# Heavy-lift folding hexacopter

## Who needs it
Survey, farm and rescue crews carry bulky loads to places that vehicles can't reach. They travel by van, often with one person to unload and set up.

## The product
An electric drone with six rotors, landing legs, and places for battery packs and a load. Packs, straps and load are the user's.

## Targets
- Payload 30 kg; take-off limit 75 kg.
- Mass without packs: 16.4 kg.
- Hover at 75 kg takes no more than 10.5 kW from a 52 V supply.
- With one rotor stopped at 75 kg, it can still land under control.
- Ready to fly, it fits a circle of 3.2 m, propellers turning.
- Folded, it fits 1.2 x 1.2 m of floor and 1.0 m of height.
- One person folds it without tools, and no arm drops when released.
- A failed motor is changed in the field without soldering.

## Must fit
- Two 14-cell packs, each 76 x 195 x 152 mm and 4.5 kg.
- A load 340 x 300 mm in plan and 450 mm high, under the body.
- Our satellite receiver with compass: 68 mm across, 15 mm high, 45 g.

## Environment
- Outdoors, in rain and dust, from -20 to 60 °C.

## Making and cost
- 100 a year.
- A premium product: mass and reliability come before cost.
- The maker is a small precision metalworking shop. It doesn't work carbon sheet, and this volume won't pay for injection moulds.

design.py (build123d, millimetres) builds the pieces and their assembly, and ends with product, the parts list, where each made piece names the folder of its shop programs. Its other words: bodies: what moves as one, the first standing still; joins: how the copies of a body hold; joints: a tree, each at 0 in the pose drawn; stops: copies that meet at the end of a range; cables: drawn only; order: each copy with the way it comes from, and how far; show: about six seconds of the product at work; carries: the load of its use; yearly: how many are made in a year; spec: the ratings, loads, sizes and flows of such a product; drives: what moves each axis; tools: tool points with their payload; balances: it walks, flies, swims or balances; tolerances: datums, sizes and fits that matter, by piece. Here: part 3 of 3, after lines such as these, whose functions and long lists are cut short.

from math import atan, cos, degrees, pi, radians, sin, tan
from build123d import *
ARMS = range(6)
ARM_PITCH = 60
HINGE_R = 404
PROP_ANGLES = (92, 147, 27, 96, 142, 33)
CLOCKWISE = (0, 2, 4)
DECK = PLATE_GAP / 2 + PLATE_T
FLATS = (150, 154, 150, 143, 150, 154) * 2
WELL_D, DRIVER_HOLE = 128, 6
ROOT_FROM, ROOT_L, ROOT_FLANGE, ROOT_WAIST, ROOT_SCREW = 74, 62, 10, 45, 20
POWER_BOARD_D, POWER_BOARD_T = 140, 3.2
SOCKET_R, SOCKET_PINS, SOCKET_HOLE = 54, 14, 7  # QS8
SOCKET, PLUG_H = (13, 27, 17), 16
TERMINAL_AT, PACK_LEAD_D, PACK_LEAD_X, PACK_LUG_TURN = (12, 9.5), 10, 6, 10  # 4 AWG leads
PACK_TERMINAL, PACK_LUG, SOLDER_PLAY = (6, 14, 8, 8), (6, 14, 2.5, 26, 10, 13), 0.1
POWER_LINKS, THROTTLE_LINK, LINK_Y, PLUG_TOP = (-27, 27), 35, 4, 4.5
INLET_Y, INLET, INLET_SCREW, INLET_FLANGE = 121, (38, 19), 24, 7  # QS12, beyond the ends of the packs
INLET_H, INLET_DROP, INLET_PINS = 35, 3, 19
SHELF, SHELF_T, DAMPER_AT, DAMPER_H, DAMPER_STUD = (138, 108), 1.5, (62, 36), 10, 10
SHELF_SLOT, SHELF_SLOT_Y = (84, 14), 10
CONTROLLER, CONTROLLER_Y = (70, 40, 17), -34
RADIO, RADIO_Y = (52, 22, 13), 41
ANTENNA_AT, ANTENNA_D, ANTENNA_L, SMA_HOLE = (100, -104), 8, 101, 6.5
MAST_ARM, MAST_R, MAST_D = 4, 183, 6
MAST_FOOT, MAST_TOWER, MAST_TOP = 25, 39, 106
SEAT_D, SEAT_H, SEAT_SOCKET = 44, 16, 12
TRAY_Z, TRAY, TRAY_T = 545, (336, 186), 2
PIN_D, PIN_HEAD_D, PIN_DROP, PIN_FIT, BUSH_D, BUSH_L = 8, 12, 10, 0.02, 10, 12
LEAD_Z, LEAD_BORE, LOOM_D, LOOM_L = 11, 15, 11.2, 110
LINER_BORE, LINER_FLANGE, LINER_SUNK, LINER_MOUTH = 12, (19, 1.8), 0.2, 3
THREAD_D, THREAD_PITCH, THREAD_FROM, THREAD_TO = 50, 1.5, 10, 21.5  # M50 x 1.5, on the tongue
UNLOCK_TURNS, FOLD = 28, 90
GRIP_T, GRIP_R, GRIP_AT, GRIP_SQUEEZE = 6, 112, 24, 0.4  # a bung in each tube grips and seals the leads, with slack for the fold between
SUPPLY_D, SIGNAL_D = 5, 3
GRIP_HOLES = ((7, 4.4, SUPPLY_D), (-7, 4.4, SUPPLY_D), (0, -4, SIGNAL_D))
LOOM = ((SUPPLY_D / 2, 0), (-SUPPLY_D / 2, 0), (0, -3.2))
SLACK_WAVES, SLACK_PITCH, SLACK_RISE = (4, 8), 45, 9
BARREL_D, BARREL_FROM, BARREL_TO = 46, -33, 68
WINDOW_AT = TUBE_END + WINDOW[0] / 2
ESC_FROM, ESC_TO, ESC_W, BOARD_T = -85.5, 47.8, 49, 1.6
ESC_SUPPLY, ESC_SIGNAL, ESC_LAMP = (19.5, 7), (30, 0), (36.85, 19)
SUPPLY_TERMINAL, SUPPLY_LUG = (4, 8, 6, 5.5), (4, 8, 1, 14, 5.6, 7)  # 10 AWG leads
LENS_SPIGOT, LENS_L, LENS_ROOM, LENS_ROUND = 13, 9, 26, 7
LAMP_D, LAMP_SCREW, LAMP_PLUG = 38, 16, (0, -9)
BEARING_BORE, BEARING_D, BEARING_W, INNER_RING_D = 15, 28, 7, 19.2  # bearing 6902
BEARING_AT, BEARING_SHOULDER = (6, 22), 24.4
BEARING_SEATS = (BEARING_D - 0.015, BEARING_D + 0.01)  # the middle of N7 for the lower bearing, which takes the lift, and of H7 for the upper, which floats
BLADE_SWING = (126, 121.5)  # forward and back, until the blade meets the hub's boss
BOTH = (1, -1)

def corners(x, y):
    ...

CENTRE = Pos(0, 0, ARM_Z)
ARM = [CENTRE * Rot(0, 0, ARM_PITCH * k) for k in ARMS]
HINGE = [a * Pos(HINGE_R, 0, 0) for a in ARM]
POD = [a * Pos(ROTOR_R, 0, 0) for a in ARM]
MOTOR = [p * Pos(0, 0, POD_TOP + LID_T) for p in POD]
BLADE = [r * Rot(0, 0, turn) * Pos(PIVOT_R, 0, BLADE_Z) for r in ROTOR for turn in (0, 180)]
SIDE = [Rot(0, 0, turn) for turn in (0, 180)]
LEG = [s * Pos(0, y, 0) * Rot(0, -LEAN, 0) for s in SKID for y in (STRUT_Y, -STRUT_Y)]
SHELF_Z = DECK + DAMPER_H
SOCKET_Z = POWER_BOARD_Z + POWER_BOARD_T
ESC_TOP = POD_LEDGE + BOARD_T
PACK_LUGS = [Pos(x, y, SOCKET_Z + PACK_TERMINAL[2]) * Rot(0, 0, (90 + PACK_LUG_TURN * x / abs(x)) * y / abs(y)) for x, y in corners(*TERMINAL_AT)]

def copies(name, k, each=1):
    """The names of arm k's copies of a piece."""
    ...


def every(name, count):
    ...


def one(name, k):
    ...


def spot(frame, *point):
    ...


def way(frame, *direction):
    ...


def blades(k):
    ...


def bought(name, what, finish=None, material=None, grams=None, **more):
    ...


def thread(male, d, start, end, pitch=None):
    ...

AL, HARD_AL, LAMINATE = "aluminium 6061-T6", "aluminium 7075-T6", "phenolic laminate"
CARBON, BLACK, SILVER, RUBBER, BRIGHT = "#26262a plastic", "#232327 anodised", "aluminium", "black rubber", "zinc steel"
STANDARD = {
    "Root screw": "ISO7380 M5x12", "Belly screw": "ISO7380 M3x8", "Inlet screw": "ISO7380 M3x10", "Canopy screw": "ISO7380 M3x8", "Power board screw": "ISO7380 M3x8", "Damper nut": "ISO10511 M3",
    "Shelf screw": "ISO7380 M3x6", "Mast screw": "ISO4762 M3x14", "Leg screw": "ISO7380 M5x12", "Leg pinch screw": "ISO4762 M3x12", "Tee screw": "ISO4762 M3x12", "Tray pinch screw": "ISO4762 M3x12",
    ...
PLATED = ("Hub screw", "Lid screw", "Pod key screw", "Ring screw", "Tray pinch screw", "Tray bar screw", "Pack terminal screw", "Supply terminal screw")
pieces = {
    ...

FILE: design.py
    **bought("Pack inlet", "QS12 anti-spark panel plug, 250 A, 400 A at peak, supply inlet for a 52 V battery pack", "black plastic", "PA6", 60, threads=[thread(False, 3, [x, 0, 0], [x, 0, INLET_FLANGE]) for x in (INLET_SCREW, -INLET_SCREW)]),
    # Under the shelf's 125 g the four dampers ring at 20 Hz, well below the rotors' 39 to 63 Hz.
    **bought("Damper", "silicone gel vibration mount 10 x 10, Shore 00 40, 0.5 N/mm, M3 x 10 male-female", "blue rubber", "silicone", 2.5, threads=[thread(True, 3, [0, 0, 0], [0, 0, -DAMPER_STUD]), thread(False, 3, [0, 0, DAMPER_H], [0, 0, DAMPER_H - 5.5])]),
    **bought("Flight controller", "flight controller 5 V 3 W with two power inputs, triple IMU and barometer", "#50545a paint", AL, 70), **bought("Radio", "2.4 GHz control and telemetry radio 5 V 2 W", "black plastic", "ABS", 25),
    **bought("Satellite receiver", "GPS, GLONASS and BeiDou receiver with compass, 5 V 0.5 W", "black plastic", "ASA", 45),
    **bought("Antenna", "2.4 GHz rod antenna with SMA bulkhead", "black plastic", "TPE", 10, threads=[thread(True, 6.35, [0, 0, 0], [0, 0, 9], 0.706)]),
    **bought("Antenna nut", "SMA bulkhead nut 1/4-36", "brass", "brass C360", 0.5, threads=[thread(False, 6.35, [0, 0, 0], [0, 0, 2.5], 0.706)]),
    **{name: bought(name, what, BRIGHT * (name in PLATED))[name] for name, what in STANDARD.items()}}

ON_ARM = {"Hinge tongue": 1, "Hinge bush": 1, "Collar O-ring": 1, "Outer arm tube": 1, "Pod housing": 1, "Pod pinch screw": 3, "Thermal pad": 1, "Speed controller": 1, "Controller screw": 6, "Pod lid": 1, "Plug block": 2,
          "Tube O-ring": 1, "Vent membrane": 1, "Motor screw O-ring": 4,
          "Hinge friction washer": 2, "Pod key screw": 1, "Supply terminal": 2, "Supply lug": 2, "Supply terminal screw": 2, "Lid pin": 2, "Lid O-ring": 1, "Plug gasket": 1, "Bearing wave spring": 1,
          "Phase socket": 3, "Phase plug": 3, "Lid screw": 6, "Lens": 1, "Lens O-ring": 1, "Lamp board": 1, "Lamp screw": 2, "Nozzle stub": 1, "Stub screw": 1, "Stator carrier": 1, "Motor screw": 4, "Motor stator": 1, "Bearing outer ring": 2}
ON_ROTOR = {"Bearing inner ring": 2, "Bearing spacer": 2, "Motor shaft": 1, "Shaft retainer": 1, "Shaft screw with thread lock": 1, "Motor bell": 1, "Motor rotor ring": 1, "Hub base": 1, "Hub cap": 1, "Hub screw": 4,
            "Blade bush": 2, "Friction washer": 4, "Blade wave washer": 2, "Blade bolt": 2, "Blade nut": 2}
UP, DOWN = [0, 0, 1], [0, 0, -1]
UNLOCKED = 360 * UNLOCK_TURNS

bodies, joints, stops, joins, drives = {"frame": ["Lower plate-1"]}, [], [], [], []

for k in ARMS:
    n = k + 1
    inner_ring, outer_ring = copies("Clamp ring", k, 2)
    bodies[f"arm {n}"] = [c for name, each in ON_ARM.items() for c in copies(name, k, each)] + [copies(name, k, 2)[1] for name in ("Clamp ring", "Ring screw", "Cable grip", "Lead liner")] + copies("Tube pin", k, 3)[2:]
    bodies[f"collar {n}"] = copies("Lock collar", k)
    bodies[f"rotor {n}"] = [c for name, each in ON_ROTOR.items() for c in copies(name, k, each)]
    joints += [
        {"name": f"fold {n}", "type": "hinge", "on": "frame", "moves": f"arm {n}", "at": spot(HINGE[k], 0, 0, -PIN_DROP), "axis": way(HINGE[k], 0, 1, 0), "range": [0, FOLD],
         "after": {f"lock {n}": UNLOCKED}, "holds_by": [one("Lock collar", k), one("Hinge tongue", k)]},
        {"name": f"lock {n}", "type": "screw", "on": "frame", "moves": f"collar {n}", "at": spot(HINGE[k], 0, 0, 0), "axis": way(HINGE[k], -1, 0, 0), "pitch": THREAD_PITCH, "range": [0, UNLOCKED], "comes_out": True},
        {"name": f"rotor {n}", "type": "hinge", "on": f"arm {n}", "moves": f"rotor {n}", "at": spot(MOTOR[k], 0, 0, BEARING_AT[1]), "axis": DOWN if k in CLOCKWISE else UP}]
    swing = [-BLADE_SWING[0], BLADE_SWING[1]] if k in CLOCKWISE else [-BLADE_SWING[1], BLADE_SWING[0]]
    for j, blade in enumerate(blades(k)):
        bodies[f"blade {n}{'ab'[j]}"] = [blade]
        joints.append({"name": f"blade {n}{'ab'[j]}", "type": "hinge", "on": f"rotor {n}", "moves": f"blade {n}{'ab'[j]}", "at": spot(BLADE[2 * k + j], 0, 0, 0), "axis": UP,
                       "range": swing, "holds_by": [copies("Friction washer", k, 4)[2 * j + 1], blade]})
    stops += [{"joint": f"fold {n}", "at": end, "between": [one("Hinge tongue", k), one("Hinge fork", k)]} for end in (0, FOLD)]
    drives.append({"joint": f"rotor {n}", "by": [one("Motor stator", k), one("Motor rotor ring", k)], "rated": 6.3, "peak": 10, "speed": 3760 * 6, "brake": False})
    joins += [[one(a, k), one(b, k), how] for a, b, how in (
        ("Inner arm tube", "Hinge fork", "glue"), ("Outer arm tube", "Hinge tongue", "glue"), ("Hinge bush", "Hinge tongue", "press"), ("Root collar", "Inner arm tube", "press"),
        ("Pod housing", "Outer arm tube", "clamp"), ("Motor stator", "Stator carrier", "glue"), ("Motor rotor ring", "Motor bell", "glue"), ("Motor shaft", "Motor bell", "press"),
        ("Root socket", "Inner arm tube", "glue"), ("Thermal pad", "Pod housing", "glue"), ("Vent membrane", "Pod housing", "glue"), ("Arm plug", "Arm socket", "press"))]
    joins += [[c, one("Hinge tongue", k), "glue"] for c in copies("Hinge friction washer", k, 2)] + [[*copies("Plug block", k, 2), "glue"]]
    joins += [[c, one(half, k), "glue"] for c, half in zip(copies("Lead liner", k, 2), ("Hinge fork", "Hinge tongue"))]
    joins += [[inner_ring, one("Hinge fork", k), "clamp"], [outer_ring, one("Hinge tongue", k), "clamp"], [one("Arm socket", k), "Power board-1", "solder"]]
    joins += [[c, one(tube, k), "press"] for c, tube in zip(copies("Cable grip", k, 2), ("Inner arm tube", "Outer arm tube"))]
    joins += [[c, one(sleeve, k), "press"] for c, sleeve in zip(copies("Tube pin", k, 3), ("Root socket", "Hinge fork", "Hinge tongue"))]
    joins += [[copies("Bearing outer ring", k, 2)[0], one("Stator carrier", k), "press"]]
    joins += [[c, one("Pod lid", k), "press"] for c in copies("Lid pin", k, 2)] + [[c, one("Speed controller", k), "solder"] for c in copies("Supply terminal", k, 2)]
    for plug, socket in zip(copies("Phase plug", k, 3), copies("Phase socket", k, 3)):
        joins += [[socket, one("Speed controller", k), "solder"], [plug, socket, "press"], [plug, one("Motor stator", k), "solder"], *[[plug, half, "glue"] for half in copies("Plug block", k, 2)]]
for i in range(len(LEG)):
    joins += [[one(fitting, i), one("Leg strut", i), "clamp"] for fitting in ("Leg socket", "Skid tee", "Tray clamp")]
    joins += [[one("Skid tee", i), one("Skid", i // 2), "clamp"], [one("Foot", i), one("Skid", i // 2), "press"], [one("Tube plug", i), one("Cross tube", i % 2), "glue"]]
joins += [[c, "Power board-1", "solder"] for c in every("Pack terminal", 4)] + [[one("Tray pad", i), one("Tray bar", i), "glue"] for i in (0, 1)]
joins += [["Mast clamp-1", one("Inner arm tube", MAST_ARM), "clamp"], ["Mast-1", "Mast clamp-1", "glue"], ["Mast seat-1", "Mast-1", "glue"], ["Satellite receiver-1", "Mast seat-1", "glue"],
          ["Flight controller-1", "Avionics shelf-1", "glue"], ["Radio-1", "Avionics shelf-1", "glue"]]


def put(names, side=None, travel=30, **more):
    return {"put": [names] if isinstance(names, str) else names, **({"from": side, "travel": travel} if side else {}), **more}


def group(name, *steps):
    return {"group": name, "steps": list(steps)}


def arm_steps(k):
    """One arm with its pod, built aside: motor, lamp, pod, propeller, fold joint."""
    def mine(name, each=1):
        return copies(name, k, each)
    n, out, back, across = k + 1, way(ARM[k], 1, 0, 0), way(ARM[k], -1, 0, 0), way(ARM[k], 0, 1, 0)
    low, high = zip(mine("Bearing outer ring", 2), mine("Bearing inner ring", 2))
    rings, ring_screws, grips, washers = mine("Clamp ring", 2), mine("Ring screw", 2), mine("Cable grip", 2), mine("Friction washer", 4)
    brakes, liners, tube_pins, against = mine("Hinge friction washer", 2), mine("Lead liner", 2), mine("Tube pin", 3), way(ARM[k], 0, -1, 0)
    blocks = [put(half, path=[[5 * v for v in side], [0, 0, -30]]) for half, side in zip(mine("Plug block", 2), (out, back))]
    mast = [put("Mast clamp-1", back, 130), put("Mast screw-1", across)] * (k == MAST_ARM)
    return [
        group(f"bell {n}", put(mine("Motor bell")), put(mine("Motor shaft"), UP, 45), put(mine("Motor rotor ring"), DOWN)),
        group(f"stator {n}", put(mine("Motor stator")), put(mine("Phase plug", 3), DOWN)),
        group(f"motor {n}", put(mine("Stator carrier")), put(list(low), DOWN), put(mine("Bearing spacer", 2)[0], UP), put(mine("Bearing wave spring"), UP), put(list(high), UP),
              put(mine("Bearing spacer", 2)[1], UP), put(f"@stator {n}", UP, 50), *blocks, put(mine("Plug gasket"), DOWN), put(f"@bell {n}", UP, 45), put(mine("Shaft retainer"), DOWN),
              put(mine("Shaft screw with thread lock"), DOWN)),
        group(f"lid {n}", put(mine("Pod lid")), put(mine("Lid pin", 2), DOWN), put(mine("Motor screw O-ring", 4), UP), put(f"@motor {n}", UP), put(mine("Motor screw", 4), DOWN), put(mine("Lid O-ring"), DOWN)),
        group(f"controller {n}", put(mine("Speed controller")), put(mine("Phase socket", 3) + mine("Supply terminal", 2), UP)),
        group(f"lamp {n}", put(mine("Lens")), put(mine("Lens O-ring"), back), put(mine("Lamp board"), back), put(mine("Lamp screw", 2), back)),
        group(f"pod {n}", put(mine("Pod housing")), put(mine("Tube O-ring"), in_place="opened"), put(mine("Thermal pad") + mine("Vent membrane"), UP), put(f"@controller {n}", UP), put(mine("Controller screw", 6), UP), put(f"@lamp {n}", out), put(mine("Nozzle stub"), DOWN),
              put(mine("Stub screw"), DOWN)),
        group(f"propeller {n}", put(mine("Hub base")), put(mine("Blade bush", 2), UP, 35), put(washers[::2], UP, 35), put(blades(k), UP, 45), put(washers[1::2], UP),
              put(mine("Hub cap"), UP), put(mine("Blade wave washer", 2), UP), put(mine("Blade bolt", 2), UP, 35), put(mine("Blade nut", 2), DOWN)),
        group(f"tongue {n}", put(mine("Hinge tongue")), put(mine("Hinge bush"), across), put(brakes[0], across), put(brakes[1], against), put(liners[1], back), put(mine("Collar O-ring"), back)),
        group(f"arm {n}", put(mine("Hinge fork")), put(liners[0], out), put(f"@tongue {n}", out), put(mine("Brake plate"), DOWN), put(mine("Hinge pin"), against, 45),
              put(mine("Brake disc spring"), across), put(mine("Brake screw with thread lock"), across), put(mine("Lock collar"), back, 105), put(rings[0], back), put(rings[1], out),
              put(mine("Inner arm tube"), back, 65), put(mine("Outer arm tube"), out, 65), put(tube_pins[1:], across), put(ring_screws, across),
              put(grips[0], back, 55), put(grips[1], out), *mast, put(mine("Root collar"), back, 90), put(mine("Root socket"), back, 70), put(tube_pins[0], across),
              put(f"@pod {n}", out, 135), put(mine("Pod key screw"), across), put(mine("Pod pinch screw", 3), across), put(mine("Supply lug", 2), UP), put(mine("Supply terminal screw", 2), UP),
              put(f"@lid {n}", UP), put(mine("Lid screw", 6), UP, 60))]


def leg_steps(side):
    """One pair of struts with its skid, built aside and pushed up into its sockets."""
    legs = (2 * side, 2 * side + 1)
    up, down, along, against = way(LEG[legs[0]], 0, 0, 1), way(LEG[legs[0]], 0, 0, -1), way(SIDE[side], 0, 1, 0), way(SIDE[side], 0, -1, 0)
    tee_screws = [copies("Tee screw", leg, 3) for leg in legs]
    return [
        group(f"leg {side + 1}", put(one("Skid", side)), put(one("Skid tee", legs[0]), along, 260), put(one("Skid tee", legs[1]), against, 260), put(one("Foot", legs[0]), along, 65), put(one("Foot", legs[1]), against, 65),
              put(copies("Leg strut", side, 2), up, 45), put([c for screws in tee_screws for c in screws[:2]], down), put([screws[2] for screws in tee_screws], along),
              put(copies("Tray clamp", side, 2), up, 210), put(copies("Tray pinch screw", side, 4), along)),
        put(f"@leg {side + 1}", down, 45), put(copies("Leg pinch screw", side, 4), along)]


# The leads are sleeved, drawn through each arm and crimped to their lugs before its pod goes on, and the terminals are varnished once wired; the steps name only pieces
canopy_screws = every("Canopy screw", 6)
order = [
    put("Lower plate-1"), put(every("Leg socket", 4), DOWN, 60), put(every("Leg screw", 16), UP),
    put(every("Board post", 4) + every("Plate spacer", 4) + every("Canopy bracket", 2) + every("Pack inlet", 2), UP), put(every("Belly screw", 12) + every("Inlet screw", 4), DOWN),
    put(every("Antenna", 2), DOWN), put(every("Antenna nut", 2), UP),
    group("power board", put("Power board-1"), put(every("Arm socket", 6) + every("Pack terminal", 4), UP)), put("@power board", UP, 60), put(every("Power board screw", 4), UP),
    put(every("Pack lug", 4), UP), put(every("Pack terminal screw", 4), UP),
    *[step for k in ARMS for step in (*arm_steps(k), put(f"@arm {k + 1}", way(ARM[k], 1, 0, 0), 90), put(copies("Root screw", k, 4), DOWN))],
    put(every("Arm plug", 6), UP, 50),
    group("deck", put("Upper plate-1"), put(every("Damper", 4), UP), put(every("Damper nut", 4), DOWN)), put("@deck", UP), put(copies("Root screw", 1, 24), UP), put(every("Canopy post", 4), UP),
    *leg_steps(0), *leg_steps(1),
    put(every("Tray rail", 2), DOWN, 25), put(copies("Rail screw", 0, 2), [-1, 0, 0]), put(copies("Rail screw", 1, 2), [1, 0, 0]),
    group("tray", put("Tray plate-1"), put(every("Tray post", 4), UP), put(every("Tray post screw", 4), DOWN), put(every("Tray bar", 2), UP), put(every("Tray bar screw", 4) + every("Tray pad", 2), UP)),
    put("@tray", DOWN, 45),
    *[step for i in (0, 1) for step in (group(f"cross tube {i + 1}", put(one("Cross tube", i)), put(one("Tube plug", i), [1, 0, 0]), put(one("Tube plug", i + 2), [-1, 0, 0])), put(f"@cross tube {i + 1}", DOWN))],
    put(every("Tray screw", 4), DOWN, 40), put(every("Load post", 4), DOWN),
    put("Avionics shelf-1", UP), put(every("Shelf screw", 4), UP), put(["Flight controller-1", "Radio-1"], UP),
    put("Canopy-1", UP, 100), put(canopy_screws[:4], UP), put(canopy_screws[4], [0, 1, 0]), put(canopy_screws[5], [0, -1, 0]),
    put("Mast-1", UP), put("Mast seat-1", UP), put("Satellite receiver-1", UP),
    *[step for k in ARMS for step in (put(f"@propeller {k + 1}", UP, 40), put(copies("Hub screw", k, 4), UP, 40))]]


def cable(d, colour, *route):
    return {"d": d, "finish": f"{colour} rubber", "through": [[body, spot(frame, *point), way(frame, *heading)] for body, frame, point, heading in route]}


def arm_cables(k):
    """Supply and signal through the tubes, their sleeve across the hinge, and the lamp's lead."""
    arm, ahead, back, rising = f"arm {k + 1}", (1, 0, 0), (-1, 0, 0), (0, 0, 1)
    board, bend = ESC_TOP, 3 * SUPPLY_D + 0.5
    lug_end, lug_z = ESC_SUPPLY[0] + SUPPLY_LUG[3], board + SUPPLY_TERMINAL[2] + SUPPLY_LUG[4] / 2
    turn = lug_end + bend
    def across_hinge(y, z):
        return [(body, HINGE[k], (x, y, LEAD_Z + z), ahead) for body, x in (("frame", -LOOM_L / 2), ("frame", -LINER_MOUTH), (arm, LINER_MOUTH), (arm, LOOM_L / 2))]
    def through_tubes(i):
        y, z, _ = GRIP_HOLES[i]
        def slack(body, start, waves):
            return [(body, ARM[k], (start + SLACK_PITCH * (j + 1), y, z / 2 + SLACK_RISE * (-1) ** (j + 1)), ahead) for j in range(waves)]
        return [("frame", ARM[k], (GRIP_R + GRIP_T / 2, y, z), ahead), *slack("frame", GRIP_R + GRIP_T, SLACK_WAVES[0]), *across_hinge(*LOOM[i]),
                *slack(arm, HINGE_R + LOOM_L / 2 + SLACK_RISE, SLACK_WAVES[1]), (arm, POD[k], (GRIP_AT + GRIP_T / 2, y, z), ahead)]
    supply = [cable(SUPPLY_D, colour, ("frame", ARM[k], (SOCKET_R + SOCKET[0] / 2, side * SOCKET_PINS / 2, SOCKET_Z + SOCKET[2] + PLUG_H / 3), ahead), *through_tubes(i),
                    (arm, POD[k], (lug_end, side * ESC_SUPPLY[1], lug_z - 2 * bend), ahead), (arm, POD[k], (turn, side * ESC_SUPPLY[1], lug_z - bend), rising), (arm, POD[k], (lug_end, side * ESC_SUPPLY[1], lug_z), back))
              for i, (side, colour) in enumerate(zip(BOTH, ("red", "black")))]
    signal = cable(SIGNAL_D, "white", ("frame", ARM[k], (POWER_BOARD_D / 2 - 2, 0, SOCKET_Z + 2.2), ahead), *through_tubes(2), (arm, POD[k], (WINDOW_AT + 2, 0, board - 9), rising),
                   (arm, POD[k], (WINDOW_AT - 9, 0, board + 2), back), (arm, POD[k], (ESC_SIGNAL[0] + 2, 0, board + 2), back))
    sleeve = cable(LOOM_D, "black", *across_hinge(0, 0))  # polyurethane-coated glass braid, tied to the leads at both ends
    lamp_way = (((*ESC_LAMP, board + PLUG_TOP), rising), ((WINDOW_AT - 7, 15, board + 10), (1, -1, 0)), ((WINDOW_AT - 2.5, 11.2, board - 1), (0, 0, -1)), ((WINDOW_AT - 2.5, 11.2, 2), (0, -0.1, -1)),
                ((BARREL_TO - LENS_SPIGOT - BOARD_T - PLUG_TOP, *LAMP_PLUG), ahead))
    lamp = [cable(1.2, colour, *[(arm, POD[k], (x + side * 0.6 * (z > 0), y + side * 0.6 * (z < 0), z), heading) for (x, y, z), heading in lamp_way]) for side, colour in ((-1, "red"), (1, "black"))]
    return [*supply, signal, sleeve, *lamp]


def centre_cables():
    def here(point, heading):
        return "frame", CENTRE, point, heading
    shelf, down = SHELF_Z + SHELF_T, (0, 0, -1)
    port = CONTROLLER_Y + CONTROLLER[1] / 2
    lead_z = SOCKET_Z + PACK_TERMINAL[2] + PACK_LUG[4] / 2
    packs = [cable(PACK_LEAD_D, "red" if side < 0 else "black", ("frame", CENTRE * lug, (PACK_LUG[3], 0, PACK_LUG[4] / 2), (1, 0, 0)), here((side * PACK_LEAD_X, end * SOCKET_R, lead_z), (0, end, 0)),
                   here((side * INLET_PINS / 2, end * (INLET_Y - INLET[1] / 2), lead_z), (0, end, 0))) for lug, (side, end) in zip(PACK_LUGS, corners(1, 1))]
    links = [cable(3, "grey", here((0.8 * x, port, shelf + 6), (0, 1, 0)), here((x, SHELF_SLOT_Y, SHELF_Z - 6), down), here((x, LINK_Y, SOCKET_Z + PLUG_TOP), down)) for x in (*POWER_LINKS, THROTTLE_LINK)]
    links.append(cable(2, "grey", here((0, port, shelf + 6), (0, 1, 0)), here((0, RADIO_Y - RADIO[1] / 2, shelf + 6), (0, 1, 0))))
    aerials = [cable(2, "black", here((side * 6, RADIO_Y - RADIO[1] / 2, shelf + 5), (0, -1, 0)), here((side * 8, SHELF_SLOT_Y, SHELF_Z - 4), down), here((side * 30, -17, 18), (side * 1.7, -1, 0)),
                     here((side * 78, -45, 10), (side * 1.7, -1, 0)), here((side * ANTENNA_AT[0], -84, 6), (0, -1, 0)), here((side * ANTENNA_AT[0], ANTENNA_AT[1], 9 - DECK), down)) for side in BOTH]
    # The receiver's lead runs down the mast, round the arm and in at the open corner of its notch, so the canopy lifts off without it.
    down_mast = (((MAST_R - SEAT_D / 2 - 3, 0, MAST_TOP), (0.3, 0, -1)), ((MAST_R - 8, 0, MAST_TOP - SEAT_H - 4), (0.5, 0, -1)), ((MAST_R - 4.6, 0, 66), down), ((MAST_R - 9, 6, 36), (-0.1, 0.5, -1)),
                 ((MAST_R - 11, 22, 2), (-0.1, 0.1, -1)), ((MAST_R - 21, 17.5, -17), (-1, -0.15, -0.5)), ((FLATS[0] - 1, 20, -20), (-1, 0.5, 0)), ((ROOT_FROM + ROOT_L - 10, 31, -14), (-1, 0.1, 0.3)),
                 ((ROOT_FROM, 30, 11), (-1, -0.2, 0.4)), ((WELL_D / 2 - 9, 20, DECK - 2), (0.1, -0.5, 1)))
    satellite = cable(2.5, "black", *[("frame", ARM[MAST_ARM], *step) for step in down_mast], here((-18, CONTROLLER_Y - CONTROLLER[1] / 2 - 10, shelf), (0, 0, 1)),
                      here((-18, CONTROLLER_Y - CONTROLLER[1] / 2, shelf + 9), (0, 1, 0)))
    return [*packs, *links, *aerials, satellite]


def all_arms(joint, value):
    return {f"{joint} {k + 1}": value for k in ARMS}


def stowed_blades():
    """Both blades of each propeller swing back along the arm."""
    return {f"blade {k + 1}{'ab'[j]}": round(0.9 * ((ARM_PITCH * k - PROP_ANGLES[k] - 180 * j) % 360 - 180)) for k in ARMS for j in (0, 1)}


product = {
    "name": "Heavy-lift hexacopter drone",
    "yearly": 100,
    "pieces": pieces, "bodies": bodies, "joins": joins, "joints": joints, "stops": stops, "drives": drives, "order": order,
    "tolerances": {"Stator carrier": {"features": [{"at": [d / 2, 0, z + BEARING_W / 2], "size": "JS7"} for d, z in zip(BEARING_SEATS, BEARING_AT)]}},
    "balances": True,
    # Two packs stand side by side on the pads, between the bars' stops. One strap runs over them through each pair of slots, and one lengthwise round each pack and the tray. With 30 kg of load it then weighs 58.0 kg.
    # The load, and any further pack up to the limit of 75 kg, hangs under the tray on four M5 posts, 326 x 100. Packs, straps and load are the user's
    "tools": [{"on": "Tray plate-1", "at": [0, 0, TRAY_Z], "payload_kg": 30}],
    "carries": [{"on": every("Tray pad", 2), "newtons": 280}, {"on": every("Tray rail", 2), "newtons": 295}],
    # 52 V (58.8 V full): 200 A in full-load hover, 300 A climbing on low packs, 600 A at peak. Each pack gives half: pack inlet (250 A, 400 A at peak), 4 AWG pair, lugs, M6 terminals, power board.
    #   Each pack has its own cell protection and thermistor; as on other multirotors, no fuse lies in the motors' supply.
    #   Each arm, 33 A in hover, 50 A climbing, 61 A with one rotor out and 100 A at peak: arm socket and plug (110 A; 87 A in air of 60 C), 10 AWG pair, lugs, M4 terminals, speed controller.
    #   Each motor, at 0.0955 N m/A, 56 A in hover at 75 kg, 66 A rated and 105 A at peak: speed controller (80 A, 120 A at peak), three bullet plugs, the windings' tails.
    #   Hover takes 85% of the rated torque, and the windings reach about 150 C in air of 60 C; each controller reckons their heat from its current and warns the pilot.
    # 12 V, 0.3 A: each speed controller's converter, for its gate drivers and, by the lamp lead, its lamp board; 3.3 V from it for its processor.
    # 5 V, 2.4 A, twice: the power board's two fused converters, each by a grey lead to a power input of the flight controller, and on to the radio and the satellite receiver. Either carries their 1.1 A alone.
    # Throttle: flight controller, third grey lead, power board, white lead, speed controller; each controller's current and temperature come back the same way. The motors have no brake and no encoder.
    # Stop: the motor-cut switch on the pilot's radio; a speed controller stops when its signal fails.
    "cables": [c for k in ARMS for c in arm_cables(k)] + centre_cables(),
    "show": [
        {"move": all_arms("rotor", 1800), "seconds": 2.5, "steady": True},
        {"move": {**stowed_blades(), **all_arms("lock", UNLOCKED)}, "seconds": 1},
        {"move": all_arms("fold", FOLD), "seconds": 1.5},
        {"move": all_arms("fold", 0), "seconds": 1},
        {"move": {**dict.fromkeys(stowed_blades(), 0), **all_arms("lock", 0)}, "seconds": 1}],
    "spec": {"grams": 16400, "volts": 52, "watts": 10500, "celsius": [-20, 60], "rpm": 2780, "use": "aircraft, outdoor"},
}
